**Walking penguin robot kit: product brief**

**Who and why**
- For hobbyists and school classes who program a first walking robot on a desk.
- Wheeled robots are common. This one walks on two legs like a penguin, and every motion can be seen and understood.

**What it does**
- Walks forward and turns left or right under the owner's program, on a smooth, hard, level desktop.
- Moves on at least 20 mm with each step and lifts the free foot at least 2 mm clear.
- Stands by itself with the power off.
- Notices an obstacle ahead to the left or right, tells which side is brighter, and knows its heading.
- Shows one figure and makes sounds.

**Limits**
- Standing size: at most 110 mm long, 90 mm wide and 120 mm high.
- Mass: at most 180 g with batteries, plus 10 g for a sensor that the owner adds.
- Supply: 6 V from batteries sold in ordinary shops, with 3 hours of walking on a set.
- One switch cuts all power.
- Indoor use, dry, handled often.

**Must connect to**
- The owner's computer, by a USB Mini-B lead.
- The owner's sensor, by a three-pin plug at 2.54 mm pitch.

**Kit**
- The owner builds it with hand tools. We do all soldering and press work beforehand.
- Worn or broken parts can be changed one at a time.

**Volume and maker**
- 600 kits a year.
- Made by a small precision metalworking shop. It has no reamers for holes of 1.6 mm and under.

The designer's answer:

**Getting the weight over one foot**

A walker this small can do without balance sensing if its weight always lies over a foot on the floor. So the body first rocks over one foot, the other leg swings forward, and the body rocks back. I size the drives for 190 g, the full mass plus the owner's sensor, or 1.86 N.

One motor with cranks could do this, but it would only walk a fixed path, and the brief wants turns. Four servos, two to a leg, would steer, but they add about 17 g and put leads across moving joints. The legs always move in opposition, so two servos are enough: one rocks both feet, the other swings both legs. To turn, the robot keeps both feet down and slides them against each other.

The closer the legs stand, the less the body has to lean. The servo case is 11.24 mm wide, and I set the side panels 15.875 mm apart. With the panels and links outside that, each leg's centre plane lies 12.7 mm from the middle. A battery of 16.7 mm doesn't fit in that gap, so the batteries go on the back.

**Legs that keep the soles level**

A single link per leg would tip the sole by the swing angle, some 19°. Two parallel links, 11.53 mm apart at hip and ankle, keep it level. They are 37.9 mm between pivots.

The stride servo stands upright between the rear hips, output down, and carries a bar with a ball at each end, 13.7 mm from its axis. Each ball runs in a slot in the rear link, 10.1 mm below the hip. Ball-ended rods would work too, but they need four ball joints where two slots do. At ±15° of servo travel the link swings atan(13.725 × sin 15° / 10.075) = 19.4°, and each foot moves 37.9 × sin 19.4° = 12.6 mm. A step is therefore 25 mm.

Turning loads this servo most. With friction of 0.5, the feet drag with 0.93 N, and at mid-stroke they move 51.6 mm per radian of servo travel: 0.048 N m. The servo gives 0.057 steadily and 0.17 at stall. On a rubber mat, with friction above 0.6, it passes its steady rating.

**Rocking**

The foot rolls on a fore-and-aft bar, which the ankle pins cross. The tilt servo sits at the front with a two-armed horn, and a rod runs from each arm to the outer toe of the foot on its side. As one rod pulls, the other pushes, so both feet roll the same way.

The weight starts 12.7 mm inside the standing foot's axis: 1.86 × 12.7 / 22.9 = 1.0 N of vertical pull in the rod, and at the horn's 12.55 mm that is 0.013 N m. The same servo type has four times that steadily.

The least lean comes at full stride with the standing foot ahead: 12.9°. The free ankle then rises 25.5 × sin 12.9° = 5.7 mm. The free foot hangs 2.7° outer edge down, which costs 1.3 mm and leaves 4.4 mm. Play in hips and slots takes more, and I expect about 3 mm.

I estimate the centre of mass at 50 mm above the ankles. At that lean it lies 50 × sin 12.9° − 12.7 × cos 12.9° = −1.2 mm from the roll axis, that is, just inside it. The foot's two inner prongs reach 11.7 mm inward, so about 10 mm is left. With both feet flat, 2.1 mm is left between them. The balance fore and aft over one foot is still to be worked out.

**Metal, and what plating does to the fits**

The frame is two 6061 panels of 3.175 mm with four standoffs. The boards screw straight into the panels' edges. A 2-56 thread of 2.18 mm leaves 0.5 mm of metal on each side, and 2 mm sheet couldn't hold it at all. A folded chassis would need tabs bent to the slope of the back. At 1,200 panels a year, milling suits, and one shape serves both sides because both faces get the same seats. Each standoff has a flat and a cross thread for a servo tab, so there are no servo brackets.

Links and feet are milled too, and the ankle bars are turned. All are nickel plated, so I set the fits for the plated size. The hips turn on stock stainless shoulder screws, 3.16 mm in a reamed 3.20 mm bore. The rod's pull acts about 31 mm ahead of the hips and adds to the weight, so a front hip sees 0.93 + 1.0 × (0.5 + 31 / 11.53) = 4 N. The pressure there is 4 / (3.16 × 2.95) = 0.4 MPa, and rolling bearings would gain nothing.

The ankle pins are 1/16 in dowels, tight in the link and free in the bar. With no reamer that small, the link's hole is milled round to 1.57 mm and checked with a plug gauge.

The ankle bar is round and as thick as the foot, 6.35 mm, so it only touches the floor as the foot rolls about it. Its end screws have heads of 3.78 mm that are the foot's journals. They go in through the foot's own bores.

The stride bar is moulded in acetal. Its 20-tooth socket has a pitch of 0.75 mm, which a cutter can't reach into, and moulding makes the balls in the same shot.

**Power, boards and leads**

Four AA alkaline cells give 6 V but weigh about 92 g, half the mass limit. Two CR123A lithium cells give 6 V at 34 g and 1.5 Ah. If each servo averages 0.2 A and the logic draws 0.1 A, they last at most 1.5 / 0.5 = 3 h.

The cells sit in two holders on the power board, which lies on the sloping back. That board also has the slide switch, the servo headers and the USB socket, and is to carry the speaker. It stands 2.3 mm off the panels, because the holders' solder pins come through by 0.8 mm right above the panels' edges.

A hexagon key laid across the contacts of both holders would short the cells and could burn someone, even with the switch off. So a cover of moulded acetal clips over both. It is one piece, since the 0.45 mm between the holders is too narrow for the catches of two. Its end walls reach down behind the contacts, and its two catches hook into the outer sides of the holders. The slide switch sits below the right catch, where it leaves room for a fingernail.

The top board carries the digit, reset button and three-pin socket, and is to carry the processor and compass. Its infrared receiver sits between two emitters in black tubes, which keep their light off it, and a photoresistor looks out on each side. A ten-way flat cable joins the boards.

Both servos are in the body, so no lead crosses a joint. Their leads run down inside and come out on either side of the USB socket.

**Building and mending it**

We press the ankle pins in a fixture that holds both links by their hip bores, and we solder the boards. The owner then:
- screws the standoffs to the servos and the servos between the panels;
- fits the stride bar, legs and feet;
- fits the horn and snaps on the rods;
- screws on the boards, plugs in the servos, puts in the cells and clips on their cover.

The rods screw into their sockets, which sets the level of each foot. The power board's screws are under the cells, so the cover and the cells come off first.

**Check against the brief**

- Size: met. About 93 mm long over the lead loops, 79 mm wide, and 107 mm high at the flat cable.
- Mass: about 156 g by estimate, to be weighed.
- Step of 20 mm: met, 25 mm, of which play in the slots takes under 1 mm.
- Lift of 2 mm: about 3 mm expected at the trailing heel, to be tested.
- Turning: 0.048 N m against 0.057 on a smooth desk, to be tested.
- Standing without power: met, on two flat feet. The soles reach 21 mm ahead of the hips' middle and 30 mm behind it; the cells' centre is 22 mm behind.
- 6 V from ordinary shops: met by two 3 V camera cells. Three hours: not shown. My estimate has no margin, and at 0.5 A a cell gives less than its rated 1.5 Ah. The average current must come down or the cells must grow, then to be tested.
- Obstacles, light and figure: each has its part on the boards; ranges to be tested. Heading and sound: not shown, since processor, compass and speaker aren't in the model yet and must be placed.
- USB Mini-B, three-pin socket and single switch: met. The switch breaks the cells' only line, and USB feeds nothing.
- Hand tools: met, with hexagon keys, two small spanners and a cross-head screwdriver.
- Parts changed one at a time: missed in part. Two links and their ankle bar are pinned together and change as one leg, and soldered parts change with their board. Since the owner neither presses nor solders, would you accept a whole leg and a whole board as the smallest spares?
- Dry indoor use, handled often: the milled and turned parts are plated or stainless; wear and the hold of the cover's catches to be tested.
- No small reamers: met by the milled pin holes. 600 a year: not costed, and machine hours are to be worked out and a moulder found for the stride bar and cell cover.

Some weak spots stay open. The gait is open-loop, so a slope or a push can topple the robot. The servos have plastic gears and take a blocked leg at full stall, so their supply needs a current limit. The front screw in each ankle bar has only about 3 mm of metal before the link's slot, and I still have to calculate its hold. Nothing guards the contacts while the cell cover is off, so a hexagon key laid across both holders can then still short the cells and burn someone. Before release, a fuse must go into the link between the cells to limit that current.

design.py (build123d, millimetres) builds the pieces and their assembly, and ends with product, the parts list, where each made piece names the folder of its shop programs. Its other words: bodies: what moves as one, the first standing still; joins: how the copies of a body hold; joints: a tree, each at 0 in the pose drawn; flexible: thin and springy; loops: pins that close a linkage; cables: drawn only; order: each copy with the way it comes from, and how far; show: about six seconds of the product at work; along: threaded on before the wire is fixed; yearly: how many are made in a year; spec: the ratings, loads, sizes and flows of such a product; drives: what moves each axis; balances: it walks, flies, swims or balances. Part 1 of 2:

FILE: design.py
"""Penguin: a tilt-and-stride desk-top biped with two servos. Its beak points to -x, its left side to -y."""
from math import asin, cos, hypot, isclose, radians, sin, sqrt, tan

from build123d import *


# Threads: major diameter, pitch, tap drill
UNC4, UNC4_PITCH, UNC4_DRILL = 2.845, 0.635, 2.25  # 4-40 UNC
UNC2, UNC2_PITCH, UNC2_DRILL = 2.184, 0.454, 1.75  # 2-56 UNC
LEAD_IN = 0.3
SCREW_L = 6.35  # every button and countersunk screw is 1/4 in long

# Leg link, about its hip. A corner is (x, y, radius).
LINK_T, LINK_HEAD, LINK_L = 3.15, 10.16, 44.96
LINK_PITCH = 37.9  # hip to ankle pin
LINK_NECK, LINK_NECK_AT = 3.25, 35
LINK_SLOT = [(9.35, 4.7), (18.4, 3.2)]  # depth under the hip and diameter of each end
HIP_BORE, HIP_POCKET, HIP_POCKET_DEPTH = 3.2, 6.9, 0.2  # under the screw's head
HIP_SPACING = 11.53
LINK_GAP = 0.04  # to the panel

# Ankle bar and its pins
BAR_D, BAR_NOMINAL, BAR_FIRST_PIN = 6.35, 31.75, 7.62
BAR_EASE = 0.04  # faced off each end, so that the plated bar has 0.11 of end play in the plated fork
BAR_L = BAR_NOMINAL - 2 * BAR_EASE
BAR_SLOT_L, BAR_SLOT_W = 8.9, 3.3
BAR_THREAD, BAR_DRILLED = 4.9, 6
PIN_D, PIN_L = 1.59, BAR_D  # plain 1/16 x 1/4 in dowel: as long as the bar is thick, so the press stops on the bar
PIN_TIGHT = 1.57  # no reamer is this small, so the hole is milled round to a plug gauge; 0.03 tight after plating
PIN_FREE = 1.65  # stock drill, 0.05 free in the plated bar
PIN_XS = [BAR_FIRST_PIN - BAR_NOMINAL / 2 + k * HIP_SPACING for k in (0, 1)]

# Foot, about the middle of its roll axis: x runs to the rear, y outward
FOOT_T, FOOT_FORK, FOOT_PRONG, FORK_ROOT = 6.35, 31.8, 4.34, 4.6
FOOT_TOE, FOOT_HEEL = -23.2, 27.6
PRONG_TIP, PRONG_CROWN = -11.68, 1.1
FOOT_BORE = 3.9  # stock drill for 0.153 in
FOOT_STUD_Y, FOOT_STUD_DRILLED = 22.9, 9  # the stud's hole runs out of the toe's outer edge
FORK_IN, FORK_OUT, PRONG_END = FOOT_FORK / 2, FOOT_FORK / 2 + FOOT_PRONG, PRONG_TIP + PRONG_CROWN
FOOT_OUTLINE = [(-FORK_OUT, PRONG_END, 0), (-FORK_IN, PRONG_END, 0), (-FORK_IN, FORK_ROOT, 1.6), (-8.1, 9.8, 25), (8.1, 9.8, 25),
                (FORK_IN, FORK_ROOT, 1.6), (FORK_IN, PRONG_END, 0), (FORK_OUT, PRONG_END, 0), (FORK_OUT, 13.9, 26), (FOOT_HEEL, 21.9, 0), (FOOT_HEEL, 28.2, 1),
                (16.2, 16, 31), (-11.8, 16, 31), (FOOT_TOE, 28.2, 1), (FOOT_TOE, 20.7, 0), (-FORK_OUT, 10.1, 56)]
FOOT_WINDOWS = [[(-16.6, 8.5, 1.6), (-6.7, 11.6, 1.6), (-6.7, 14.7, 1.6), (-12.4, 15.7, 20), (-19.5, 20.6, 1.6)],
                [(5.8, 12.9, 1.6), (16.8, 7.8, 1.6), (19.1, 16.7, 1.6)]]

# Body panel, about the point midway between its hips
PANEL_T, BODY_GAP = 3.175, 15.875
PANEL_TOP, PANEL_TAIL, BACK_ANGLE = 49.5, (21.15, 2.9), 28
PANEL_NAPE = PANEL_TAIL[0] - (PANEL_TOP - PANEL_TAIL[1]) * tan(radians(BACK_ANGLE))
PANEL_OUTLINE = [(PANEL_NAPE, PANEL_TOP, 0), (-22.7, PANEL_TOP, 0), (-26.5, 35.3, 46), (-24, 17.3, 120), (-20.8, 5.7, 28), (-16.2, -2.9, 12),
                 (-4.2, -4.6, 70), (15, -4.6, 19), (*PANEL_TAIL, 0)]
PANEL_WINDOW = [(-4.7, 44.3, 6.3), (-17.8, 44.3, 6.3), (-14.6, 13.2, 33), (10, 7.4, 2.2), (13.5, 9.6, 2.2), (-1.9, 22.8, 36)]
PANEL_HOLE = 3.2  # stock drill for 1/8 in
HIP_SEAT, HIP_SEAT_DEPTH = 3.3, 0.15  # on both faces: the hip screw's shoulder sinks in, which leaves the link 0.07 of end play
SEAT_W, SEAT_COVE = 3.2, 3.2  # the raised seats of the boards
TOP_SEAT_X, TOP_SEAT_H = -12.8, 1.2
BACK_SEAT_FIRST, BACK_SEAT_PITCH, BACK_SEAT_H = 12.7, 24.13, 2.3
SEAT_THREAD = 5.9
SEAT_DRILLED = (7.8, 8.5, 11.5)  # top, lower and upper back seat: each hole runs out into the window

# Standoffs
STANDOFF_D, STANDOFF_PITCH = 6.35, 28.5  # 22.15 between them for the servo's case
STANDOFF_FLAT, STANDOFF_FLAT_W = 1.9, 11.5  # the flat's distance from the axis
STANDOFF_THREAD, STANDOFF_DRILLED = 4.2, 5.3
STRIDE_ROW, TILT_ROW, TILT_TOP = 3.25, -18.4, 46.1  # height of the level pair; x and top of the upright pair

# Hip screw, a stock 1/8 x 1/8 in precision shoulder screw, and the turned ankle screw, whose head is a journal of no stock size
HIP_SHOULDER, HIP_SHOULDER_L, HIP_HEAD, HIP_HEAD_H, HIP_THREAD_L = 3.16, 3.175, 6.35, 3.175, 3.97  # shoulder and thread
HIP_KEY, HIP_KEY_DEPTH = 2.02, 1.7  # 5/64 in hexagon key
JOURNAL_D, JOURNAL_L, JOURNAL_THREAD_L = 3.78, 4.2, 3.9  # lengths
JOURNAL_KEY, JOURNAL_KEY_DRILL, JOURNAL_KEY_DEPTH = 1.53, 1.55, 1.8  # 1.5 mm hexagon key
RELIEF_D, HIP_RELIEF, JOURNAL_RELIEF = 2.1, 0.6, 0.9
KEY_CHIP_ROOM = 0.3

# Servo, GWS Naro STD, 22 x 11.24 x 21.35: the tabs' underside is z = 0, the output turns about z
SERVO_L, SERVO_W, SERVO_UP, SERVO_DOWN = 22, 11.24, 4, 17.35  # between the panels
SERVO_OFFSET = 5.45  # output from the middle of the case
SERVO_TABS, SERVO_TAB_T, SERVO_TAB_HOLE = 33.4, 1.3, 3
SERVO_COLLAR, SERVO_COLLAR_STEP, SERVO_COLLAR_TOP = 9.8, 6.6, 7.4
SERVO_LABEL_X, SERVO_LABEL = -12.6, (6.2, 9.6)  # the label's recess
SPLINE_D, SPLINE_ROOT, SPLINE_TEETH, SPLINE_TOP = 4.8, 4.2, 20, 10.6
SPLINE_PLAY = 0.04
HUB_FOOT, HUB_SEAT, HUB_RECESS = 7.8, 11.5, 4.2  # of horn and stride bar: underside, screw's seat, room for its head
HORN_SCREW, HORN_SCREW_L, HORN_SCREW_HOLE = 2, 5, 2.2  # M2
HORN_ARM, HORN_T, HORN_FACE, HORN_HUB = 12.55, 1.6, 11.8, 7.2
WIRE_D, WIRE_BEND = 1.1, 3.4
LEAD_EXIT = (SERVO_L / 2 - SERVO_OFFSET, 0, 5 - SERVO_DOWN)

# Stride bar
STRIDE_L, STRIDE_BALL, STRIDE_BALL_Z = 31.75, 4.3, 31  # the balls keep 0.18 of play at full stride
STRIDE_HUB, STRIDE_HUB_TOP = 7.5, 13
STRIDE_ARM_ROOT, STRIDE_ARM_TIP, STRIDE_ARM_T, STRIDE_BLEND = 6.4, 1.8, 2, 0.5
DRAFT = 1

# Tilt rods: 2-56 ball links
BALL_D, STUD_HEX, STUD_NECK = 3.96, 4.76, 1.9
FOOT_STUD_H, FOOT_STUD_L = 5.5, 4.8
HORN_STUD_H, HORN_STUD_L, HORN_STUD_D, HORN_STUD_HOLE = 4.5, 3.2, 1.59, 1.6
HORN_NUT, HORN_NUT_H, HORN_STUD_PITCH = 4, 1.3, 0.35  # the nut clamps the horn's arm to the stud's hexagon
SOCKET_D, SOCKET_SHANK, SOCKET_L = 5.9, 3.8, 12.5
SOCKET_MOUTH, SOCKET_LEAD_IN = 3.8, 4.2  # the nylon lip springs over the ball and closes behind it
SOCKET_PILOT = 1.8  # the rod cuts its own thread, which locks it
ROD_L = 63.5

# Top board, about the point midway between its screws, underside at z = 0
TOP_T, TOP_W, TOP_REAR, TOP_CORNER, TOP_FRONT = 1.2, 33, 17, -11.3, -16
BOARD_HOLE = 2.4
PITCH, LEAD_HOLE, LEAD_OUT = 2.54, 0.9, 0.8  # of leaded parts; how far a clipped lead stands out
DIGIT_AT, DIGIT_SIZE, DIGIT_ROWS, DIGIT_HOLE = (10.2, -12.65), (10, 7.5, 6.2), 7.62, 0.65
BUTTON_AT, BUTTON_W, BUTTON_H, BUTTON_TOP, BUTTON_TRAVEL = (12, 12.1), 6, 3.2, 4.5, 0.25
RIBBON_WAYS, RIBBON_W, RIBBON_T = 10, 11, 0.3  # flat flexible cable, 1 mm pitch
TOP_SOCKET_AT, TOP_SOCKET_H = (13.3, 0), 6
EXPANSION_AT, EXPANSION_H = (-10.6, 0), 7.5
RECEIVER_AT, RECEIVER_H = (-13.4, 0), 9.7
EMITTER_AT, EMITTER_SPLAY, EMITTER_DROOP, EMITTER_Z = (-11.7, 8.9), 5, 9, 4.1
EMITTER_D, EMITTER_L, EMITTER_FLANGE, EMITTER_FLANGE_T = 5, 8.6, 5.8, 1  # T-1 3/4 lamp
TUBE_D, TUBE_L, TUBE_BACK = 7.3, 13.7, 0.8
TUBE_SHOULDER = 11.4  # from the tube's rear end: the emitter's flange stops there
CAP_D, CAP_L, CAP_MOUTH, CAP_LIP = 7, 5.6, 4.2, 0.9
SHIELD_PLAY, SHIELD_GRIP, SHIELD_RIBS = 0.2, 0.08, 6  # on the diameter: crush ribs in tube and cap grip the emitter
EYE_AT, EYE_SPLAY, EYE_REACH, EYE_Z = (-9.8, 13.7), 20, 8.4, 1.5

# Power board, about the middle of its four screws: x runs down the back, underside at z = 0
POWER_T, POWER_W, POWER_TOP, POWER_END = 1.6, 38.6, -22.2, 26.8
USB_TAB_W, USB_TAB_END, USB_AT = 12.6, 32.6, (28.6, 0)
SWITCH_TAB_L, SWITCH_TAB_OUT, SWITCH_AT, SWITCH_TRAVEL = 12.4, 24, (13, 21.4), 2  # on the right side, below the cell cover's catch
HEADER_X, HEADER_Y, HEADER_HOLE, PLUG_H = 24.8, 13.9, 1, 14  # the cell cover's end wall fits between holders and plugs
LOW_SOCKET_AT, LOW_SOCKET_H = (-14.8, 0), 2
HOLDER_L, HOLDER_W, HOLDER_SIDE, HOLDER_END, HOLDER_ROOM = 43, 18.6, 6.3, 14.3, 35
HOLDER_LIP, HOLDER_SLOT, HOLDER_POCKET, HOLDER_BACK = 1.3, 5.2, 9, 7  # lips that stop either pole, the slot between them, the contact's pocket and the wall behind it
HOLDER_FLOOR, HOLDER_SEAT, HOLDER_PIN_X, HOLDER_PIN_HOLE = 1.9, 1.3, 19.6, 1.3  # floor under the cell and under the screws' heads, solder pins
CELL_D, CELL_L, CELL_POLE, CELL_BAY = 16.7, 34.5, 6.3, 17.3  # IEC CR17345 (CR123A): 33.5 to 34.5 long, drawn at its longest
# Frame and tongue of a contact bend together, at 4.4 N/mm. The shortest cell presses each 0.6 (2.6 N) and the longest 1.1; the lips stop it at 1.35 and 910 MPa, under its yield.
CONTACT_FREE_GAP, CONTACT_BENT = 32.3, 0.5  # between the tongues of an empty holder; how far each is bent back as drawn
CONTACT_W, CONTACT_WINDOW, CONTACT_TONGUE = 8.6, 5.4, 2.6
CONTACT_T, CONTACT_ROOT, CONTACT_NOSE, CONTACT_BAR = 0.25, 1.2, 8.4, 12.6  # thickness; heights of the frame's root, the tongue's nose and its root
CONTACT_SWAY = 0.7  # room on each side of the frame
# Cell cover, over both holders
COVER_T, COVER_PLAY, COVER_SEAT, COVER_EDGE = 1.2, 0.25, 0.05, 6  # wall, room around holders and cells, room on the holders' ends, height of the end walls' lower edge
COVER_ARM_W, COVER_FOOT, COVER_LIP = 12, 1.2, 1  # a catch's arm, the height of its lower end and the lip for a fingernail
COVER_HOOK_W, COVER_HOOK, COVER_HOOK_TOP = 4.4, 0.5, 3.95  # the hook reaches this far under the rim of the holder's recess
HEADER_H, HEADER_PIN, HEADER_PIN_L, PLUG_CAVITY = 2.5, 0.64, 6, 1.6  # 0.1 in header with 0.025 in square pins
PLUG_GRIP = 0.04  # how much closer a socket's contacts stand than what they grip

# Ranges of the servos, set in software, and of the joints that follow them
TILT_RANGE, STRIDE_RANGE = 36, 15  # at full stride, with the play of hips and stride balls taken up, the trailing heel clears the floor by 3
SWING_RANGE, ROLL_RANGE, ROD_RANGE = 20, 28, 38

# Places that follow from the sizes
ANKLE_Z = FOOT_T / 2
HIP_Z = ANKLE_Z + LINK_PITCH
HIP_XS = [-HIP_SPACING / 2, HIP_SPACING / 2]
BODY_Y = BODY_GAP / 2 + PANEL_T
PANEL_Y = BODY_Y - PANEL_T / 2
LEG_Y = BODY_Y + LINK_GAP + LINK_T / 2
ANKLE_X = HIP_XS[0] - PIN_XS[0]
TAB_XS = [k * STANDOFF_PITCH / 2 - SERVO_OFFSET for k in (-1, 1)]
TILT_Z = TILT_TOP - TAB_XS[1]
PANEL_HOLES = [(HIP_XS[1] + x, STRIDE_ROW) for x in TAB_XS] + [(TILT_ROW, TILT_Z + x) for x in TAB_XS]
BACK = Location(PANEL_TAIL, BACK_ANGLE - 90)  # x runs down the panel's back, y out of it
TOP_SEAT = Location((TOP_SEAT_X, PANEL_TOP))
BACK_SEATS = [BACK * Location((-BACK_SEAT_FIRST - k * BACK_SEAT_PITCH, 0)) for k in (0, 1)]
SEATS = [(TOP_SEAT, TOP_SEAT_H), *[(seat, BACK_SEAT_H) for seat in BACK_SEATS]]
TILT_SERVO = Location(Plane((TILT_ROW - STANDOFF_FLAT, 0, HIP_Z + TILT_Z), x_dir=(0, 0, 1), z_dir=(-1, 0, 0)))
STRIDE_SERVO = Location(Plane((HIP_XS[1], 0, HIP_Z + STRIDE_ROW - STANDOFF_FLAT), x_dir=(1, 0, 0), z_dir=(0, 0, -1)))
STRIDE_PLANE = STRIDE_SERVO.position.Z - STRIDE_BALL_Z
STRIDE_ARM = (STRIDE_L - STRIDE_BALL) / 2
TOP_BOARD = Location((TOP_SEAT_X, 0, HIP_Z + PANEL_TOP + TOP_SEAT_H))
POWER_BOARD = Location((PANEL_TAIL[0], 0, HIP_Z + PANEL_TAIL[1]), (0, 90 - BACK_ANGLE, 0)) * Location((-BACK_SEAT_FIRST - BACK_SEAT_PITCH / 2, 0, BACK_SEAT_H))
POWER_SCREWS = [(x * BACK_SEAT_PITCH / 2, y * PANEL_Y) for y in (-1, 1) for x in (-1, 1)]
SIDES = (-1, 1)  # left, right
TOP_BALLS = [(TILT_SERVO * Location((0, s * HORN_ARM, HORN_FACE + HORN_STUD_H))).position for s in SIDES]
LOW_BALLS = [Vector(ANKLE_X + FOOT_TOE - FOOT_STUD_H, s * (LEG_Y + FOOT_STUD_Y), ANKLE_Z) for s in SIDES]
ROD_CENTRES = (TOP_BALLS[0] - LOW_BALLS[0]).length
CELL_Z = HOLDER_FLOOR + CELL_D / 2
EMITTER_AXIS = Location((0, 0, EMITTER_Z), (0, -90 - EMITTER_DROOP, 0)) * Location((0, 0, TUBE_BACK))  # from the tube's rear end
EMITTERS = [Location((EMITTER_AT[0], s * EMITTER_AT[1], TOP_T), -s * EMITTER_SPLAY) for s in SIDES]
EYES = [Location((EYE_AT[0], s * EYE_AT[1], TOP_T), -s * EYE_SPLAY) for s in SIDES]
TWO_LEADS = [(0, -PITCH / 2), (0, PITCH / 2)]
THREE_LEADS = [(0, -PITCH), (0, 0), (0, PITCH)]
RECEIVER_LEADS = THREE_LEADS[::-1]  # pins 1 to 3, from left to right as seen into the lens
DIGIT_LEADS = [(s * DIGIT_ROWS / 2, s * k * PITCH / 2) for s in (-1, 1) for k in range(-2, 3)]  # pins 1 to 10, anticlockwise from the digit's lower left
SWITCH_LEADS = [(-PITCH, 0), (0, 0), (PITCH, 0)]
HOLDER_LEADS = [(-HOLDER_PIN_X, 0), (HOLDER_PIN_X, 0)]
UP, DOWN = (Align.CENTER, Align.CENTER, Align.MIN), (Align.CENTER, Align.CENTER, Align.MAX)


def outline(corners):
    """A polygon whose corners are rounded, each with its own radius."""
    with BuildSketch() as shape:
        Polygon(*[corner[:2] for corner in corners], align=None)
        for x, y, radius in corners:
            if radius:
                fillet(shape.vertices().sort_by_distance((x, y, 0))[0], radius)
    return shape.sketch


def taper(start, start_d, end, end_d):
    """Two circles on the y axis and the tangents between them."""
    lean = asin((start_d - end_d) / 2 / (end - start))
    with BuildSketch() as shape:
        with BuildLine():
            a, b = [(d / 2 * cos(lean), y + d / 2 * sin(lean)) for y, d in ((start, start_d), (end, end_d))]
            way = 1 if end > start else -1
            Line(a, b)
            ThreePointArc(b, (0, end + way * end_d / 2), (-b[0], b[1]))
            Line((-b[0], b[1]), (-a[0], a[1]))
            ThreePointArc((-a[0], a[1]), (0, start - way * start_d / 2), a)
        make_face()
    return shape.sketch


def seat(height):
    """A raised flat on the panel's edge, with a cove on each side."""
    foot = SEAT_W / 2 + sqrt(SEAT_COVE**2 - (SEAT_COVE - height) ** 2)
    with BuildSketch() as shape:
        with BuildLine():
            Polyline((-foot, 0), (-foot, -1), (foot, -1), (foot, 0))
            RadiusArc((foot, 0), (SEAT_W / 2, height), SEAT_COVE)
            Line((SEAT_W / 2, height), (-SEAT_W / 2, height))
            RadiusArc((-SEAT_W / 2, height), (-foot, 0), SEAT_COVE)
        make_face()
    return shape.sketch


def spline(play=0):
    """The servo's 20-tooth output spline."""
    with BuildSketch() as shape:
        Polygon(*[Vector((d + play) / 2, 0).rotate(Axis.Z, (k + part) * 360 / SPLINE_TEETH)
                  for k in range(SPLINE_TEETH) for part, d in ((-0.1, SPLINE_D), (0.1, SPLINE_D), (0.4, SPLINE_ROOT), (0.6, SPLINE_ROOT))], align=None)
    return shape.sketch


def half_section(*points):
    """Half of a round piece's section, as (radius, z), to be revolved about z."""
    with BuildSketch(Plane.XZ) as shape:
        Polygon(*points, align=None)
    return shape.sketch


def drilled(d, depth, thread_d=None, thread=0):
    """A blind hole below z = 0 with the drill's point, and the thread in it."""
    mouth = [(thread_d / 2, 0), (thread_d / 2, -thread), (d / 2, -thread)] if thread else [(d / 2, 0)]
    with BuildPart() as hole:
        revolve(half_section((0, 0), *mouth, (d / 2, -depth), (0, -depth - d / 2 / tan(radians(59)))), Axis.Z)
    return hole.part


def bent_wire(d, radius, *points):
    """A round lead through the points, bent at each."""
    with BuildPart() as wire:
        with BuildLine() as path:
            FilletPolyline(*points, radius=radius)
        with BuildSketch(Plane(points[0], z_dir=Vector(points[1]) - Vector(points[0]))):
            Circle(d / 2)
        sweep(path=path.line)
    return wire.part


# ---------------------------------------------------------------- Frame and legs

def make_panel():
    with BuildPart() as panel:
        with BuildSketch():
            add(outline(PANEL_OUTLINE))
            for place, height in SEATS:
                add(place * seat(height))
            add(outline(PANEL_WINDOW), mode=Mode.SUBTRACT)
        extrude(amount=PANEL_T)
        for z, turn in ((PANEL_T, 0), (0, 180)):  # both faces alike, since either may be the outer one
            with Locations(*[Location((x, y, z), (turn, 0, 0)) for x, y in PANEL_HOLES]):
                CounterSinkHole(PANEL_HOLE / 2, PANEL_HOLE / 2 + LEAD_IN, counter_sink_angle=90)
            with Locations(*[Location((x, 0, z), (turn, 0, 0)) for x in HIP_XS]):
                CounterBoreHole(UNC4 / 2, HIP_SEAT / 2, HIP_SEAT_DEPTH)
        for (place, height), depth in zip(SEATS, SEAT_DRILLED):
            with Locations(place * Location((0, height, PANEL_T / 2), (-90, 0, 0))):
                add(drilled(UNC2_DRILL, depth, UNC2, SEAT_THREAD), mode=Mode.SUBTRACT)
    return panel.part


def make_standoff():
    with BuildPart() as standoff:
        Cylinder(STANDOFF_D / 2, BODY_GAP)
        chamfer(standoff.edges().filter_by(GeomType.CIRCLE), LEAD_IN)
        with Locations(Location((0, 0, BODY_GAP / 2)), Location((0, 0, -BODY_GAP / 2), (180, 0, 0))):
            add(drilled(UNC4_DRILL, STANDOFF_DRILLED, UNC4, STANDOFF_THREAD), mode=Mode.SUBTRACT)
        with BuildSketch(Plane.YZ.offset(STANDOFF_FLAT)):
            Rectangle(STANDOFF_D, STANDOFF_FLAT_W)
        extrude(amount=STANDOFF_D / 2, mode=Mode.SUBTRACT)
        with Locations(Plane.YZ):
            Hole(UNC4 / 2)
    return standoff.part


def make_link():
    tip = LINK_HEAD / 2 - LINK_L
    with BuildPart() as link:
        with BuildSketch():
            add(taper(0, LINK_HEAD, -LINK_NECK_AT, LINK_NECK))
            with Locations((0, tip)):
                Rectangle(LINK_NECK, -tip - LINK_NECK_AT / 2, align=(Align.CENTER, Align.MIN))
            (top, top_d), (low, low_d) = LINK_SLOT
            add(taper(-top, top_d, -low, low_d), mode=Mode.SUBTRACT)
        extrude(amount=LINK_T)
        with Locations((0, 0, LINK_T)):
            Hole(HIP_POCKET / 2, HIP_POCKET_DEPTH)
        with Locations((0, 0, LINK_T - HIP_POCKET_DEPTH)):
            CounterSinkHole(HIP_BORE / 2, HIP_BORE / 2 + LEAD_IN, counter_sink_angle=90)
        with Locations((0, -LINK_PITCH, LINK_T)):
            CounterSinkHole(PIN_TIGHT / 2, PIN_TIGHT / 2 + LEAD_IN, counter_sink_angle=90)
    return link.part


def make_ankle_bar():
    with BuildPart() as bar:
        Cylinder(BAR_D / 2, BAR_L, rotation=(0, 90, 0))
        chamfer(bar.edges().filter_by(GeomType.CIRCLE), LEAD_IN)
        with Locations(*[Location((s * BAR_L / 2, 0, 0), (0, s * 90, 0)) for s in SIDES]):
            add(drilled(UNC4_DRILL, BAR_DRILLED, UNC4, BAR_THREAD), mode=Mode.SUBTRACT)
        with BuildSketch():
            with Locations(*[(x, 0) for x in PIN_XS]):
                SlotOverall(BAR_SLOT_L, BAR_SLOT_W)
        extrude(amount=BAR_D, both=True, mode=Mode.SUBTRACT)
        with Locations(*[Location((x, -BAR_D / 2, 0), (90, 0, 0)) for x in PIN_XS]):
            CounterSinkHole(PIN_FREE / 2, PIN_FREE / 2 + LEAD_IN, counter_sink_angle=90)
    return bar.part


def make_right_foot():
    with BuildPart() as foot:
        with BuildSketch():
            add(outline(FOOT_OUTLINE))
            for s in SIDES:  # the prongs' crowned tips
                with BuildLine():
                    tip = ThreePointArc((s * FORK_IN, PRONG_END), (s * (FORK_IN + FOOT_PRONG / 2), PRONG_TIP), (s * FORK_OUT, PRONG_END))
                    Line(tip @ 1, tip @ 0)
                make_face()
            for window in FOOT_WINDOWS:
                add(outline(window), mode=Mode.SUBTRACT)
        extrude(amount=FOOT_T / 2, both=True)
        with Locations(Location((-FORK_OUT, 0, 0), (0, -90, 0))):
            CounterSinkHole(FOOT_BORE / 2, FOOT_BORE / 2 + LEAD_IN, counter_sink_angle=90)
        with Locations(Location((FOOT_TOE, FOOT_STUD_Y, 0), (0, -90, 0))):
            Hole(UNC2 / 2, FOOT_STUD_DRILLED)
    return foot.part


def make_left_foot():
    with BuildPart() as foot:
        add(mirror(make_right_foot(), Plane.XZ, mode=Mode.PRIVATE))
    return foot.part


def threaded_end(length, relief):
    """The 4-40 end of a screw, from its tip to the relief under the shoulder at z = 0."""
    point = (UNC4 - RELIEF_D) / 2
    return [(0, -length), (RELIEF_D / 2, -length), (UNC4 / 2, point - length), (UNC4 / 2, -relief), (RELIEF_D / 2, -relief), (RELIEF_D / 2, 0)]


def make_hip_screw():
    top = HIP_SHOULDER_L + HIP_HEAD_H
    with BuildPart() as screw:
        revolve(half_section(*threaded_end(HIP_THREAD_L, HIP_RELIEF), (HIP_SHOULDER / 2, 0), (HIP_SHOULDER / 2, HIP_SHOULDER_L), (HIP_HEAD / 2, HIP_SHOULDER_L),
                             (HIP_HEAD / 2, top - LEAD_IN), (HIP_HEAD / 2 - LEAD_IN, top), (0, top)), Axis.Z)
        with BuildSketch(Plane.XY.offset(top)):
            RegularPolygon(HIP_KEY / 2, 6, major_radius=False)
        extrude(amount=-HIP_KEY_DEPTH, mode=Mode.SUBTRACT)
    return screw.part


def make_ankle_screw():
    with BuildPart() as screw:
        revolve(half_section(*threaded_end(JOURNAL_THREAD_L, JOURNAL_RELIEF), (JOURNAL_D / 2, 0), (JOURNAL_D / 2, JOURNAL_L - LEAD_IN),
                             (JOURNAL_D / 2 - LEAD_IN, JOURNAL_L), (0, JOURNAL_L)), Axis.Z)
        with Locations((0, 0, JOURNAL_L)):
            add(drilled(JOURNAL_KEY_DRILL, JOURNAL_KEY_DEPTH + KEY_CHIP_ROOM), mode=Mode.SUBTRACT)
        with BuildSketch(Plane.XY.offset(JOURNAL_L)):
            RegularPolygon(JOURNAL_KEY / 2, 6, major_radius=False)
        extrude(amount=-JOURNAL_KEY_DEPTH, mode=Mode.SUBTRACT)
    return screw.part


def make_ankle_pin():
    with BuildPart() as pin:
        Cylinder(PIN_D / 2, PIN_L)
        chamfer(pin.edges().filter_by(GeomType.CIRCLE), 0.2)
    return pin.part


def button_screw(d, head, height, key):
    """ASME B18.3 button head screw."""
    with BuildPart() as screw:
        with BuildSketch(Plane.XZ):
            with BuildLine():
                crown = (key * 0.7, height)
                Polyline(crown, (0, height), (0, -SCREW_L), (d / 2 - LEAD_IN, -SCREW_L), (d / 2, LEAD_IN - SCREW_L), (d / 2, 0), (head / 2, 0), (head / 2, 0.25))
                RadiusArc((head / 2, 0.25), crown, -0.6 * head)
            make_face()
        revolve(axis=Axis.Z)
        with BuildSketch(Plane.XY.offset(height)):
            RegularPolygon(key / 2, 6, major_radius=False)
        extrude(amount=-0.75 * height, mode=Mode.SUBTRACT)
    return screw.part


def make_body_screw():
    return button_screw(UNC4, 5.41, 1.5, 1.59)


def make_board_screw():
    return button_screw(UNC2, 4.17, 1.17, 1.27)


def make_holder_screw():
    head = 4.6  # ASME B18.3 flat head, 82 degrees
    with BuildPart() as screw:
        revolve(half_section((0, 0), (head / 2, 0), (UNC2 / 2, (UNC2 - head) / 2 / tan(radians(41))), (UNC2 / 2, LEAD_IN - SCREW_L),
                             (UNC2 / 2 - LEAD_IN, -SCREW_L), (0, -SCREW_L)), Axis.Z)
        with BuildSketch():
            RegularPolygon(1.27 / 2, 6, major_radius=False)
        extrude(amount=-1, mode=Mode.SUBTRACT)
    return screw.part


# ---------------------------------------------------------------- Drives

def make_servo_case():
    with BuildPart() as case:
        with BuildSketch(Plane.XY.offset(-SERVO_DOWN)):
            with Locations((-SERVO_OFFSET, 0)):
                RectangleRounded(SERVO_L, SERVO_W, 0.6)
        extrude(amount=SERVO_DOWN + SERVO_UP)
        with BuildSketch(Plane.XY.offset(-3), Plane.XY.offset(3 - SERVO_DOWN)):  # seams of gear cap and bottom plate
            with Locations((-SERVO_OFFSET, 0)):
                Rectangle(SERVO_L + 1, SERVO_W + 1)
                RectangleRounded(SERVO_L - 0.3, SERVO_W - 0.3, 0.5, mode=Mode.SUBTRACT)
        extrude(amount=0.2, mode=Mode.SUBTRACT)
        with BuildSketch():  # slotted tabs
            with Locations((-SERVO_OFFSET, 0)):
                RectangleRounded(SERVO_TABS, SERVO_W, 0.6)
                with GridLocations(SERVO_TABS, 0, 2, 1):
                    Rectangle(4, 1.4, mode=Mode.SUBTRACT)
            with Locations(*[(x, 0) for x in TAB_XS]):
                Circle(SERVO_TAB_HOLE / 2, mode=Mode.SUBTRACT)
        extrude(amount=SERVO_TAB_T)
        with BuildSketch(*[Plane.XZ.offset(s * (SERVO_W / 2 - 0.9)) for s in SIDES]):  # the tabs' ribs
            with Locations((-SERVO_OFFSET, SERVO_TAB_T)):
                Trapezoid(SERVO_TABS - 1, 1.8, 20, align=(Align.CENTER, Align.MIN))
        extrude(amount=0.4, both=True)
        with Locations((0, 0, SERVO_UP)):
            Cylinder(SERVO_COLLAR / 2, SERVO_COLLAR_STEP - SERVO_UP, align=UP)
            Cylinder(SERVO_COLLAR / 2 - 0.9, SERVO_COLLAR_TOP - SERVO_UP, align=UP)
        with Locations((-SERVO_COLLAR / 2 - 0.8, 0, SERVO_UP)):  # cover of the third gear
            Cylinder(2.2, SERVO_COLLAR_STEP - SERVO_UP, align=UP)
            Cylinder(1.1, SERVO_COLLAR_TOP - SERVO_UP - 0.2, align=UP)
        with BuildSketch(Plane.XY.offset(SERVO_UP)):
            with Locations((SERVO_LABEL_X, 0)):
                RectangleRounded(*SERVO_LABEL, 1.2)
        extrude(amount=-0.15, mode=Mode.SUBTRACT)
        with Locations((0, 0, SERVO_COLLAR_TOP)):
            Hole(SPLINE_D / 2 + 0.04, SERVO_COLLAR_TOP - SERVO_UP)
        with Locations((-SERVO_OFFSET, 0, -SERVO_DOWN)):  # the four case screws
            with GridLocations(SERVO_L - 3, SERVO_W - 3, 2, 2):
                Hole(1, 0.6)
        with Locations(LEAD_EXIT):  # the lead's grommet
            Box(1.6, 3 * WIRE_D + 1.6, WIRE_D + 1.4)
            Box(1.6, 3 * WIRE_D + 0.2, WIRE_D + 0.2, align=(Align.MIN, Align.CENTER, Align.CENTER), mode=Mode.SUBTRACT)
    return case.part


def make_servo_output():
    with BuildPart() as output:
        with Locations((0, 0, SERVO_UP + 0.05)):
            Cylinder(SPLINE_D / 2, SERVO_COLLAR_TOP - SERVO_UP, align=UP)
        extrude(Location((0, 0, SERVO_COLLAR_TOP)) * spline(), SPLINE_TOP - SERVO_COLLAR_TOP)
        with Locations((0, 0, SPLINE_TOP)):
            Hole(HORN_SCREW / 2, HORN_SCREW_L)
    return output.part


def make_horn():
    with BuildPart() as horn:
        with BuildSketch(Plane.XY.offset(HORN_FACE)):
            for s in SIDES:
                add(taper(0, 5.4, s * HORN_ARM, 4))
            with Locations(*[(0, s * HORN_ARM) for s in SIDES]):
                Circle(HORN_STUD_HOLE / 2, mode=Mode.SUBTRACT)
        extrude(amount=-HORN_T)
        with Locations((0, 0, HUB_FOOT)):
            Cylinder(HORN_HUB / 2, HORN_FACE + 0.3 - HUB_FOOT, align=UP)
        extrude(Location((0, 0, HUB_FOOT)) * spline(SPLINE_PLAY), SPLINE_TOP - HUB_FOOT, mode=Mode.SUBTRACT)
        with Locations((0, 0, HORN_FACE + 0.3)):
            CounterBoreHole(HORN_SCREW_HOLE / 2, HUB_RECESS / 2, HORN_FACE + 0.3 - HUB_SEAT)
    return horn.part


def make_horn_screw():
    with BuildPart() as screw:
        Cylinder(1.8, 1.1, align=UP)
        fillet(screw.edges().sort_by(Axis.Z)[-1], 0.6)
        Cylinder(HORN_SCREW / 2, HORN_SCREW_L, align=DOWN)
        with BuildSketch(Plane.XY.offset(1.1)):  # cross recess
            Rectangle(2, 0.5)
            Rectangle(0.5, 2)
        extrude(amount=-0.8, mode=Mode.SUBTRACT)
    return screw.part


def make_stride_bar():
    slope = tan(radians(DRAFT))
    with BuildPart() as bar:
        with BuildSketch(Plane.XY.offset(STRIDE_PLANE)) as arms:
            Polygon(*[(STRIDE_ARM_ROOT / 2, 0), (STRIDE_ARM_TIP / 2, STRIDE_ARM), (-STRIDE_ARM_TIP / 2, STRIDE_ARM),
                      (-STRIDE_ARM_ROOT / 2, 0), (-STRIDE_ARM_TIP / 2, -STRIDE_ARM), (STRIDE_ARM_TIP / 2, -STRIDE_ARM)], align=None)
        extrude(arms.sketch, STRIDE_ARM_T / 2, both=True, taper=DRAFT)
        revolve(half_section((0, HUB_FOOT), (STRIDE_HUB / 2 - slope * (STRIDE_PLANE - HUB_FOOT), HUB_FOOT), (STRIDE_HUB / 2, STRIDE_PLANE),
                             (STRIDE_HUB / 2 - slope * (STRIDE_HUB_TOP - STRIDE_PLANE), STRIDE_HUB_TOP), (0, STRIDE_HUB_TOP)), Axis.Z)
        fillet([edge for edge in bar.edges().filter_by(GeomType.CIRCLE) if isclose(abs(edge.arc_center.Z - STRIDE_PLANE), STRIDE_ARM_T / 2)], STRIDE_BLEND)
        with Locations(*[Location((0, s * STRIDE_ARM, STRIDE_PLANE), (0, 0, s * 90)) for s in SIDES]):
            Sphere(STRIDE_BALL / 2)
        extrude(Location((0, 0, HUB_FOOT)) * spline(SPLINE_PLAY), SPLINE_TOP - HUB_FOOT, mode=Mode.SUBTRACT)
        with Locations(Location((0, 0, HUB_FOOT), (180, 0, 0))):
            CounterSinkHole(HORN_SCREW_HOLE / 2, SPLINE_D / 2 + LEAD_IN, counter_sink_angle=90)
        with Locations((0, 0, STRIDE_HUB_TOP)):
            Hole(HUB_RECESS / 2, STRIDE_HUB_TOP - HUB_SEAT)
    return bar.part


def ball_stud(height, thread_d, thread_l):
    flange = height - 2.9
    with BuildPart() as stud:
        with BuildSketch():
            RegularPolygon(STUD_HEX / 2, 6, major_radius=False)
        extrude(amount=flange - 0.7)
        revolve(half_section((0, -thread_l), (thread_d / 2 - 0.2, -thread_l), (thread_d / 2, 0.2 - thread_l), (thread_d / 2, 0.1), (1.8, 0.1), (1.8, flange - 0.4),
                             (2.2, flange - 0.4), (2.2, flange), (STUD_NECK / 2, flange + 0.5), (STUD_NECK / 2, height), (0, height)), Axis.Z)
        with Locations((0, 0, height)):
            Sphere(BALL_D / 2)
    return stud.part


def make_foot_stud():
    return ball_stud(FOOT_STUD_H, UNC2, FOOT_STUD_L)


def make_horn_stud():
    return ball_stud(HORN_STUD_H, HORN_STUD_D, HORN_STUD_L)


def make_horn_nut():
    with BuildPart() as nut:
        with BuildSketch():
            RegularPolygon(HORN_NUT / 2, 6, major_radius=False)
            Circle(HORN_STUD_D / 2, mode=Mode.SUBTRACT)
        extrude(amount=HORN_NUT_H)
        revolve(half_section((0, 0), (HORN_NUT / 2, 0), (HORN_NUT / 2 + HORN_NUT_H, HORN_NUT_H / 2), (HORN_NUT / 2, HORN_NUT_H), (0, HORN_NUT_H)), Axis.Z, mode=Mode.INTERSECT)
    return nut.part


def make_ball_socket():
    """The ball's centre is the origin; the shank runs along z and the mouth opens toward x."""
    with BuildPart() as socket:
        Sphere(SOCKET_D / 2, rotation=(0, 90, 0))
        Cylinder(SOCKET_SHANK / 2, SOCKET_L, align=UP)
        chamfer(socket.edges().sort_by(Axis.Z)[-1], LEAD_IN)
        with Locations(Location((1.95, 0, 0), (0, 90, 0))):
            Cylinder(SOCKET_D / 2, SOCKET_D, align=UP, mode=Mode.SUBTRACT)
            CounterSinkHole(SOCKET_MOUTH / 2, SOCKET_LEAD_IN / 2, 1.95, counter_sink_angle=60)
        Sphere(BALL_D / 2 + 0.02, rotation=(0, 90, 0), mode=Mode.SUBTRACT)
        with Locations((0, 0, SOCKET_L)):
            Hole(SOCKET_PILOT / 2, SOCKET_L / 2)
    return socket.part


def make_tilt_rod():
    with BuildPart() as rod:
        Cylinder(UNC2 / 2, ROD_L)
        chamfer(rod.edges().filter_by(GeomType.CIRCLE), LEAD_IN)
    return rod.part


# ---------------------------------------------------------------- Top board and what stands on it

def top_board_outline():
    with BuildSketch() as shape:
        with BuildLine():
            Polyline((TOP_CORNER, -TOP_W / 2), (TOP_REAR, -TOP_W / 2), (TOP_REAR, TOP_W / 2), (TOP_CORNER, TOP_W / 2))
            ThreePointArc((TOP_CORNER, TOP_W / 2), (TOP_FRONT, 0), (TOP_CORNER, -TOP_W / 2))
        make_face()
    return shape.sketch


def make_top_board():
    with BuildPart() as board:
        extrude(top_board_outline(), TOP_T)
        with Locations(*[(0, s * PANEL_Y) for s in SIDES]):
            Hole(BOARD_HOLE / 2)
        with Locations(*EMITTERS, *EYES):
            with Locations(*TWO_LEADS):
                Hole(LEAD_HOLE / 2)
        with Locations(EXPANSION_AT, RECEIVER_AT):
            with Locations(*THREE_LEADS):
                Hole(LEAD_HOLE / 2)
        with Locations(DIGIT_AT):
            with Locations(*DIGIT_LEADS):
                Hole(DIGIT_HOLE / 2)
    return board.part


def digit_segments():
    """Seven bars and the point."""
    with BuildSketch() as shape:
        with Locations((-3.2, 0.3), (0, 0), (3.2, -0.3)):
            SlotOverall(3.2, 0.8, rotation=90)
        with Locations((-1.6, 2.2), (1.6, 1.9), (-1.6, -1.9), (1.6, -2.2)):
            SlotOverall(2.8, 0.8, rotation=-6)
        with Locations((-3.4, -2.9)):
            Circle(0.4)
    return shape.sketch


def make_digit_housing():
    length, width, height = DIGIT_SIZE
    with BuildPart() as housing:
        Box(length, width, height, align=UP)
        Box(length - 2, width, 0.6, align=UP, mode=Mode.SUBTRACT)  # leaves four feet
        Box(length, width - 1.4, 0.6, align=UP, mode=Mode.SUBTRACT)
        with Locations((0, 0, height - 1)):
            Box(length - 1.2, width - 0.6, 0.4, align=DOWN, mode=Mode.SUBTRACT)
        extrude(Location((0, 0, height)) * digit_segments(), -1, mode=Mode.SUBTRACT)
        with Locations(*[(x, y, -TOP_T - LEAD_OUT) for x, y in DIGIT_LEADS]):
            Cylinder(0.22, TOP_T + LEAD_OUT + 1, align=UP)
    return housing.part


def make_digit_segments():
    length, width, height = DIGIT_SIZE
    with BuildPart() as resin:
        with Locations((0, 0, height - 1)):
            Box(length - 1.2, width - 0.6, 0.4, align=DOWN)
        extrude(Location((0, 0, height)) * digit_segments(), -1)
    return resin.part


def make_button_body():
    with BuildPart() as body:
        Box(BUTTON_W, BUTTON_W, BUTTON_H - 0.3, align=UP)
        with GridLocations(0, 4, 1, 2):
            Box(BUTTON_W + 2, 0.7, 0.3, align=UP)  # terminals
        with Locations((0, 0, BUTTON_H - 0.3)):
            with GridLocations(4.4, 4.4, 2, 2):
                Cylinder(0.45, 0.55, align=UP)  # pegs that hold the cover
            Hole(1.55, 1)
    return body.part


def make_button_cover():
    with BuildPart() as cover:
        with Locations((0, 0, BUTTON_H - 0.3)):
            Box(BUTTON_W, BUTTON_W, 0.3, align=UP)
            Cylinder(2.1, 0.7, align=UP)
            Hole(1.55)
            with GridLocations(4.4, 4.4, 2, 2):
                Hole(0.45)
    return cover.part


def make_button_cap():
    with BuildPart() as cap:
        with Locations((0, 0, BUTTON_H - 1.3 + BUTTON_TRAVEL)):
            Cylinder(1.5, BUTTON_TOP - BUTTON_H + 1.3 - BUTTON_TRAVEL, align=UP)
        fillet(cap.edges().sort_by(Axis.Z)[-1], 0.3)
    return cap.part


def make_top_ribbon_socket():
    with BuildPart() as socket:
        Box(3.2, RIBBON_W + 4, TOP_SOCKET_H - 1.2, align=UP)
        with Locations((0, 0, TOP_SOCKET_H)):  # the latch and its ears
            Box(3.6, RIBBON_W + 6, 1.2, align=DOWN)
            Box(RIBBON_T - PLUG_GRIP, RIBBON_W + 0.1, 4, align=DOWN, mode=Mode.SUBTRACT)
        with Locations((-1, 0, TOP_SOCKET_H)):
            with GridLocations(0, 1, 1, RIBBON_WAYS):
                Box(0.7, 0.45, 0.8, align=DOWN, mode=Mode.SUBTRACT)
        with Locations((-1.6, 0, 0)):  # flutes over the contacts
            with GridLocations(0, 1, 1, RIBBON_WAYS):
                Box(0.3, 0.35, TOP_SOCKET_H - 1.2, align=UP, mode=Mode.SUBTRACT)
        with Locations((-2.1, 0, 0)):  # solder tails
            with GridLocations(0, 1, 1, RIBBON_WAYS):
                Box(1.4, 0.35, 0.25, align=UP)
    return socket.part


def make_expansion_socket():
    with BuildPart() as socket:
        Box(2.5, 3 * PITCH + 0.3, EXPANSION_H, align=UP)
        with Locations(*THREE_LEADS):
            Box(0.4, 0.6, TOP_T + LEAD_OUT, align=DOWN)
            with Locations((0, 0, EXPANSION_H)):
                Box(1.1, 1.1, 5.5, align=DOWN, mode=Mode.SUBTRACT)
    return socket.part


def make_receiver():
    with BuildPart() as receiver:
        with Locations((-0.1, 0, RECEIVER_H)):
            Box(2.6, 6.4, RECEIVER_H - 1, align=DOWN)
        with Locations((1.2, 0, RECEIVER_H)):  # step at the back
            Box(1.4, 6.4, 0.7, align=DOWN, mode=Mode.SUBTRACT)
        with Locations((-1.4, 0, RECEIVER_H - 2.9)):  # lens
            Sphere(2.1)
        with Locations(*[(x, y, 1) for x, y in RECEIVER_LEADS]):
            Box(0.4, 0.6, 1 + TOP_T + LEAD_OUT, align=DOWN)
    return receiver.part


def make_emitter():
    start = TUBE_SHOULDER - EMITTER_FLANGE_T
    with BuildPart() as emitter:
        with Locations(EMITTER_AXIS * Location((0, 0, start))):
            Cylinder(EMITTER_FLANGE / 2, EMITTER_FLANGE_T, align=UP)
            Cylinder(EMITTER_D / 2, EMITTER_L - EMITTER_D / 2, align=UP)
            with Locations((0, 0, EMITTER_L - EMITTER_D / 2)):
                Sphere(EMITTER_D / 2)
        for x, y in TWO_LEADS:
            add(bent_wire(0.5, 0.6, (x, y, -TOP_T - LEAD_OUT), (x, y, EMITTER_Z), (EMITTER_AXIS * Location((0, y, start + 1))).position))
    return emitter.part


def ribbed_bore():
    with BuildSketch() as shape:
        Circle((EMITTER_D + SHIELD_PLAY) / 2)
        with PolarLocations((EMITTER_D - SHIELD_GRIP) / 2, SHIELD_RIBS):
            Polygon((0, 0), (0.5, -0.5), (0.5, 0.5), align=None, mode=Mode.SUBTRACT)
    return shape.sketch


def make_emitter_tube():
    slope, bore = tan(radians(DRAFT / 2)), (EMITTER_FLANGE + SHIELD_PLAY) / 2
    with BuildPart() as tube:
        revolve(half_section((bore + LEAD_IN, 0), (TUBE_D / 2 + slope * TUBE_L / 2, 0), (TUBE_D / 2 - slope * TUBE_L / 2, TUBE_L), (0, TUBE_L),
                             (0, TUBE_SHOULDER), (bore, TUBE_SHOULDER), (bore, LEAD_IN)), Axis.Z)
        extrude(ribbed_bore(), TUBE_L, mode=Mode.SUBTRACT)
    return tube.part


def make_emitter_cap():
    with BuildPart() as cap:
        Cone(CAP_D / 2, CAP_D / 2 - tan(radians(DRAFT / 2)) * CAP_L, CAP_L, align=UP)
        extrude(ribbed_bore(), CAP_L - CAP_LIP, mode=Mode.SUBTRACT)
        Cone(EMITTER_D / 2 + SHIELD_PLAY, EMITTER_D / 2 - SHIELD_GRIP, 2 * LEAD_IN, align=UP, mode=Mode.SUBTRACT)  # lead-in
        Hole(CAP_MOUTH / 2)
    return cap.part


def make_photoresistor():
    with BuildPart() as eye:
        with BuildSketch(Plane.YZ.offset(-EYE_REACH)):
            with Locations((0, EYE_Z)):
                Circle(2.55)
                Rectangle(5.1, 4.3, mode=Mode.INTERSECT)
        extrude(amount=1.8)
        fillet(eye.faces().sort_by(Axis.X)[0].edges(), 0.4)
        with BuildSketch(Plane.YZ.offset(-EYE_REACH)):  # the leads' heads
            with Locations(*[(y, EYE_Z) for _, y in TWO_LEADS]):
                Circle(0.5)
        extrude(amount=-0.15)
        for x, y in TWO_LEADS:
            add(bent_wire(0.5, 0.6, (x, y, -TOP_T - LEAD_OUT), (x, y, EYE_Z), (1 - EYE_REACH, y, EYE_Z)))
    return eye.part


# ---------------------------------------------------------------- Power board and what stands on it

def power_board_outline():
    side, tab, usb = POWER_W / 2, [SWITCH_AT[0] + s * SWITCH_TAB_L / 2 for s in SIDES], USB_TAB_W / 2
    return outline([(POWER_TOP, -side, 0), (POWER_END, -side, 0), (POWER_END, -usb, 1), (USB_TAB_END, -usb, 0), (USB_TAB_END, usb, 0), (POWER_END, usb, 1),
                    (POWER_END, side, 0), (tab[1], side, 1), (tab[1], SWITCH_TAB_OUT, 0), (tab[0], SWITCH_TAB_OUT, 0), (tab[0], side, 1), (POWER_TOP, side, 0)])


def make_power_board():
    with BuildPart() as board:
        extrude(power_board_outline(), POWER_T)
        with Locations(*POWER_SCREWS):
            Hole(BOARD_HOLE / 2)
        with Locations(*[(0, s * PANEL_Y) for s in SIDES]):
            with Locations(*HOLDER_LEADS):
                Hole(HOLDER_PIN_HOLE / 2)
        with Locations(*[(HEADER_X, s * HEADER_Y) for s in SIDES]):
            with Locations(*THREE_LEADS):
                Hole(HEADER_HOLE / 2)
        with Locations(SWITCH_AT):
            with Locations(*SWITCH_LEADS):
                Hole(LEAD_HOLE / 2)
    return board.part


def make_cell_contact():
    """A tall frame on a solder pin, and a tongue that slopes down from its top bar as a lead-in for the cell."""
    face, nose, window = HOLDER_PIN_X - CONTACT_T / 2, CONTACT_FREE_GAP / 2 + CONTACT_BENT, CONTACT_WINDOW / 2
    with BuildPart() as contact:
        with BuildSketch(Plane.YZ.offset(face)):
            add(outline([(-CONTACT_W / 2, 0.3, 0), (CONTACT_W / 2, 0.3, 0), (CONTACT_W / 2, HOLDER_END, 1), (-CONTACT_W / 2, HOLDER_END, 1)]))
            with Locations((0, CONTACT_ROOT)):
                Rectangle(1, CONTACT_ROOT + POWER_T + LEAD_OUT, align=(Align.CENTER, Align.MAX))
            Polygon((0.9 - window, CONTACT_ROOT), (window - 0.9, CONTACT_ROOT), (window, 5.5), (window, CONTACT_BAR), (-window, CONTACT_BAR), (-window, 5.5),
                    align=None, mode=Mode.SUBTRACT)  # the legs widen toward their root
        extrude(amount=CONTACT_T)
        with BuildSketch(Plane.XZ):
            with BuildLine():
                FilletPolyline((HOLDER_PIN_X, CONTACT_BAR + 1), (HOLDER_PIN_X, CONTACT_BAR), (nose - 0.06, CONTACT_NOSE), (nose + 0.9, CONTACT_NOSE - 1.2), radius=0.7)
            trace(line_width=CONTACT_T)
        extrude(amount=CONTACT_TONGUE / 2, both=True)
    return contact.part

def make_cell_holder():
    with BuildPart() as holder:
        with BuildSketch(Plane.YZ):
            Polygon((-HOLDER_W / 2, 0), (HOLDER_W / 2, 0), (HOLDER_W / 2, HOLDER_SIDE + 1), (HOLDER_W / 2 - 2, HOLDER_END),
                    (2 - HOLDER_W / 2, HOLDER_END), (-HOLDER_W / 2, HOLDER_SIDE + 1), align=None)
        extrude(amount=HOLDER_L / 2, both=True)
        with BuildSketch(Plane.XZ):  # low sides, with a lead-in for the cell
            room = HOLDER_ROOM / 2
            add(outline([(-room, HOLDER_SIDE, 1.6), (room, HOLDER_SIDE, 1.6), (room, HOLDER_END - 1.5, 0), (room + 0.6, HOLDER_END, 0),
                         (-room - 0.6, HOLDER_END, 0), (-room, HOLDER_END - 1.5, 0)]))
        extrude(amount=HOLDER_W, both=True, mode=Mode.SUBTRACT)
        with Locations((0, 0, HOLDER_FLOOR + CELL_BAY / 2)):
            Cylinder(CELL_BAY / 2, HOLDER_ROOM, rotation=(0, 90, 0), mode=Mode.SUBTRACT)
        with Locations((0, 0, 5)):  # slots for the tongues
            Box(2 * HOLDER_PIN_X, HOLDER_SLOT, HOLDER_END, align=UP, mode=Mode.SUBTRACT)
        with BuildSketch(Plane.XZ):  # pockets in which the frames sway, with a low, rounded wall behind each
            for s in SIDES:
                lip, wall, end = [s * x for x in (room + HOLDER_LIP, HOLDER_PIN_X + CONTACT_T / 2 + CONTACT_SWAY, HOLDER_L / 2)]
                add(outline([(lip, CONTACT_ROOT, 0), (wall, CONTACT_ROOT, 0), (wall, HOLDER_BACK, 0), (end, HOLDER_BACK, 0.8), (end, HOLDER_BACK - 1, 0),
                             (end + s, HOLDER_BACK - 1, 0), (end + s, HOLDER_END, 0), (lip, HOLDER_END, 0)][::s]))
        extrude(amount=HOLDER_POCKET / 2, both=True, mode=Mode.SUBTRACT)
        with GridLocations(0, HOLDER_W, 1, 2):  # recesses for a cover's catches
            Box(5, 1.4, 4, align=UP, mode=Mode.SUBTRACT)
        with Locations(*[(s * BACK_SEAT_PITCH / 2, 0, HOLDER_SEAT) for s in SIDES]):
            CounterSinkHole(BOARD_HOLE / 2, 2.3, counter_sink_angle=82)
            Cylinder(2.8, 2, align=UP, mode=Mode.SUBTRACT)
        with PolarLocations(0, 2):
            add(make_cell_contact(), mode=Mode.SUBTRACT)
    return holder.part


def make_cell():
    with BuildPart() as cell:
        with Locations((0, 0, 0.2 - CELL_L / 2)):
            Cylinder(CELL_D / 2, CELL_L - 1.4, align=UP)
        fillet(cell.edges().filter_by(GeomType.CIRCLE), 0.6)
        Cylinder(CELL_POLE / 2, CELL_L / 2, align=UP)  # plus
        Cylinder(5.6, CELL_L / 2, align=DOWN)  # minus
    return cell.part


def make_cell_cover():
    """Its roof steps down over the contacts, and its end walls reach behind them. A catch on each side hooks into the holder's outer recess."""
    lean, side = tan(radians(DRAFT)), PANEL_Y + HOLDER_W / 2 + COVER_PLAY
    top, low = CELL_Z + CELL_D / 2 + COVER_PLAY + COVER_T, HOLDER_END + COVER_SEAT + COVER_T / 2
    end, step = [(length + COVER_T) / 2 + COVER_PLAY for length in (HOLDER_L, CELL_L)]
    half = [(end + lean * (low - COVER_EDGE), COVER_EDGE), (end, low), (step + lean * (top - low), low), (step, top - COVER_T / 2)]
    outer, tip, root = side + COVER_T, side - COVER_PLAY - COVER_HOOK, lean * top
    arm = [(side, COVER_FOOT), (outer + COVER_LIP, COVER_FOOT), (outer + COVER_LIP, COVER_FOOT + 1), (outer, COVER_FOOT + 1), (outer - root, top), (side - root, top)]
    hook = [(side, COVER_FOOT), (side + 0.5, COVER_FOOT), (side + 0.5, COVER_HOOK_TOP), (tip, COVER_HOOK_TOP), (tip, COVER_HOOK_TOP - 0.5)]
    with BuildPart() as cover:
        with BuildSketch(Plane.XZ):
            with BuildLine():
                FilletPolyline(*half, *[(-x, z) for x, z in half[::-1]], radius=0.8)
            trace(line_width=COVER_T)
        extrude(amount=side, both=True)
        for width, corners in ((COVER_ARM_W, arm), (COVER_HOOK_W, hook)):
            with BuildSketch(Plane.YZ):
                for s in SIDES:
                    Polygon(*[(s * y, z) for y, z in corners][::s], align=None)
            extrude(amount=width / 2, both=True)
        with Locations(*[(0, s * (side - 0.5), COVER_HOOK_TOP) for s in SIDES]):  # openings through which the mould forms the hooks
            Box(COVER_HOOK_W, 1, top, align=UP, mode=Mode.SUBTRACT)
    return cover.part


def make_switch_body():
    with BuildPart() as body:
        Box(10.2, 4, 6.4, align=UP)
        with Locations((0, 0, 6.4)):
            Box(1.6 + SWITCH_TRAVEL, 1.5, 1.5, align=DOWN, mode=Mode.SUBTRACT)
        with Locations(*SWITCH_LEADS):
            Box(0.6, 0.4, POWER_T + LEAD_OUT, align=DOWN)
    return body.part


def make_switch_frame():
    with BuildPart() as frame:
        Box(10.7, 4.5, 5.4, align=UP)
        Box(10.7, 3, 6.4, align=UP)  # a tab at each end, with its window
        Box(10.2, 4, 6.4, align=UP, mode=Mode.SUBTRACT)
        with Locations((0, 0, 5)):
            Box(10.7, 1.3, 1, mode=Mode.SUBTRACT)
    return frame.part


def make_switch_lever():
    with BuildPart() as lever:
        with Locations((0, 0, 4.95)):
            Box(1.6, 1.4, 3.4, align=UP)
    return lever.part


def make_usb_socket():
    """USB Mini-B receptacle; its mouth is 6.9 x 3.1."""
    with BuildPart() as socket:
        with BuildSketch(Plane.YZ):
            Polygon((-3.2, 0), (3.2, 0), (3.2, 1.4), (3.85, 2.1), (3.85, 3.9), (-3.85, 3.9), (-3.85, 2.1), (-3.2, 1.4), align=None)
        extrude(amount=4.6, both=True)
        with BuildSketch(Plane.YZ.offset(4.6)):
            Polygon((-2.8, 0.4), (2.8, 0.4), (2.8, 1.55), (3.45, 2.25), (3.45, 3.5), (-3.45, 3.5), (-3.45, 2.25), (-2.8, 1.55), align=None)
            with Locations((0, 2.3)):
                Rectangle(5, 1.3, mode=Mode.SUBTRACT)
        extrude(amount=-6.5, mode=Mode.SUBTRACT)
        with BuildSketch(Plane.XY.offset(3.9)):  # windows of the shell's latch, spring fingers and rear tab
            with Locations((0.6, 0)):
                RectangleRounded(1.8, 1.8, 0.4)
            with Locations((1.8, -2.1), (1.8, 2.1)):
                Rectangle(2.4, 0.6)
            with Locations((-3.4, 0)):
                Rectangle(0.8, 4.6)
                Rectangle(1.4, 1.2, align=(Align.MIN, Align.CENTER))
        extrude(amount=-0.4, mode=Mode.SUBTRACT)
        with Locations((-3.3, 0), (2.1, 0)):  # solder lugs
            Box(1.6, 9.9, 0.3, align=UP)
    return socket.part


def make_servo_header():
    with BuildPart() as header:
        Box(HEADER_H, 3 * PITCH, HEADER_H, align=UP)
        with Locations(*THREE_LEADS):
            Box(HEADER_PIN, HEADER_PIN, HEADER_H, align=UP, mode=Mode.SUBTRACT)
    return header.part


def make_header_pin():
    with BuildPart() as pin:
        with Locations((0, 0, -POWER_T - LEAD_OUT)):
            Box(HEADER_PIN, HEADER_PIN, POWER_T + LEAD_OUT + HEADER_H + HEADER_PIN_L, align=UP)
        chamfer(pin.faces().sort_by(Axis.Z)[-1].edges(), 0.15)
    return pin.part


def make_plug_contact():
    """A box that grips the header's pin, and the crimp for the wire above it."""
    with BuildPart() as contact:
        with Locations((0, 0, 1)):
            Box(PLUG_CAVITY, PLUG_CAVITY, PLUG_H - 2.5, align=UP)
            Box(HEADER_PIN - PLUG_GRIP, HEADER_PIN - PLUG_GRIP, HEADER_PIN_L, align=UP, mode=Mode.SUBTRACT)
    return contact.part


def make_servo_plug():
    """Three ways at 2.54 mm, with a key rib on the signal side."""
    with BuildPart() as plug:
        Box(2.6, 3 * PITCH + 0.2, PLUG_H, align=UP)
        with Locations((0.6, 1.5 * PITCH + 0.9, 0)):
            Box(1.4, 1.8, PLUG_H, align=UP)
        with Locations(*THREE_LEADS):
            Box(1, 1, PLUG_H, align=UP, mode=Mode.SUBTRACT)
            with Locations((0, 0, 1)):
                Box(PLUG_CAVITY, PLUG_CAVITY, PLUG_H, align=UP, mode=Mode.SUBTRACT)
            with Locations((1.3, 0, 4)):  # windows of the contacts' barbs
                Box(1.2, 1.2, 3, align=UP, mode=Mode.SUBTRACT)
    return plug.part
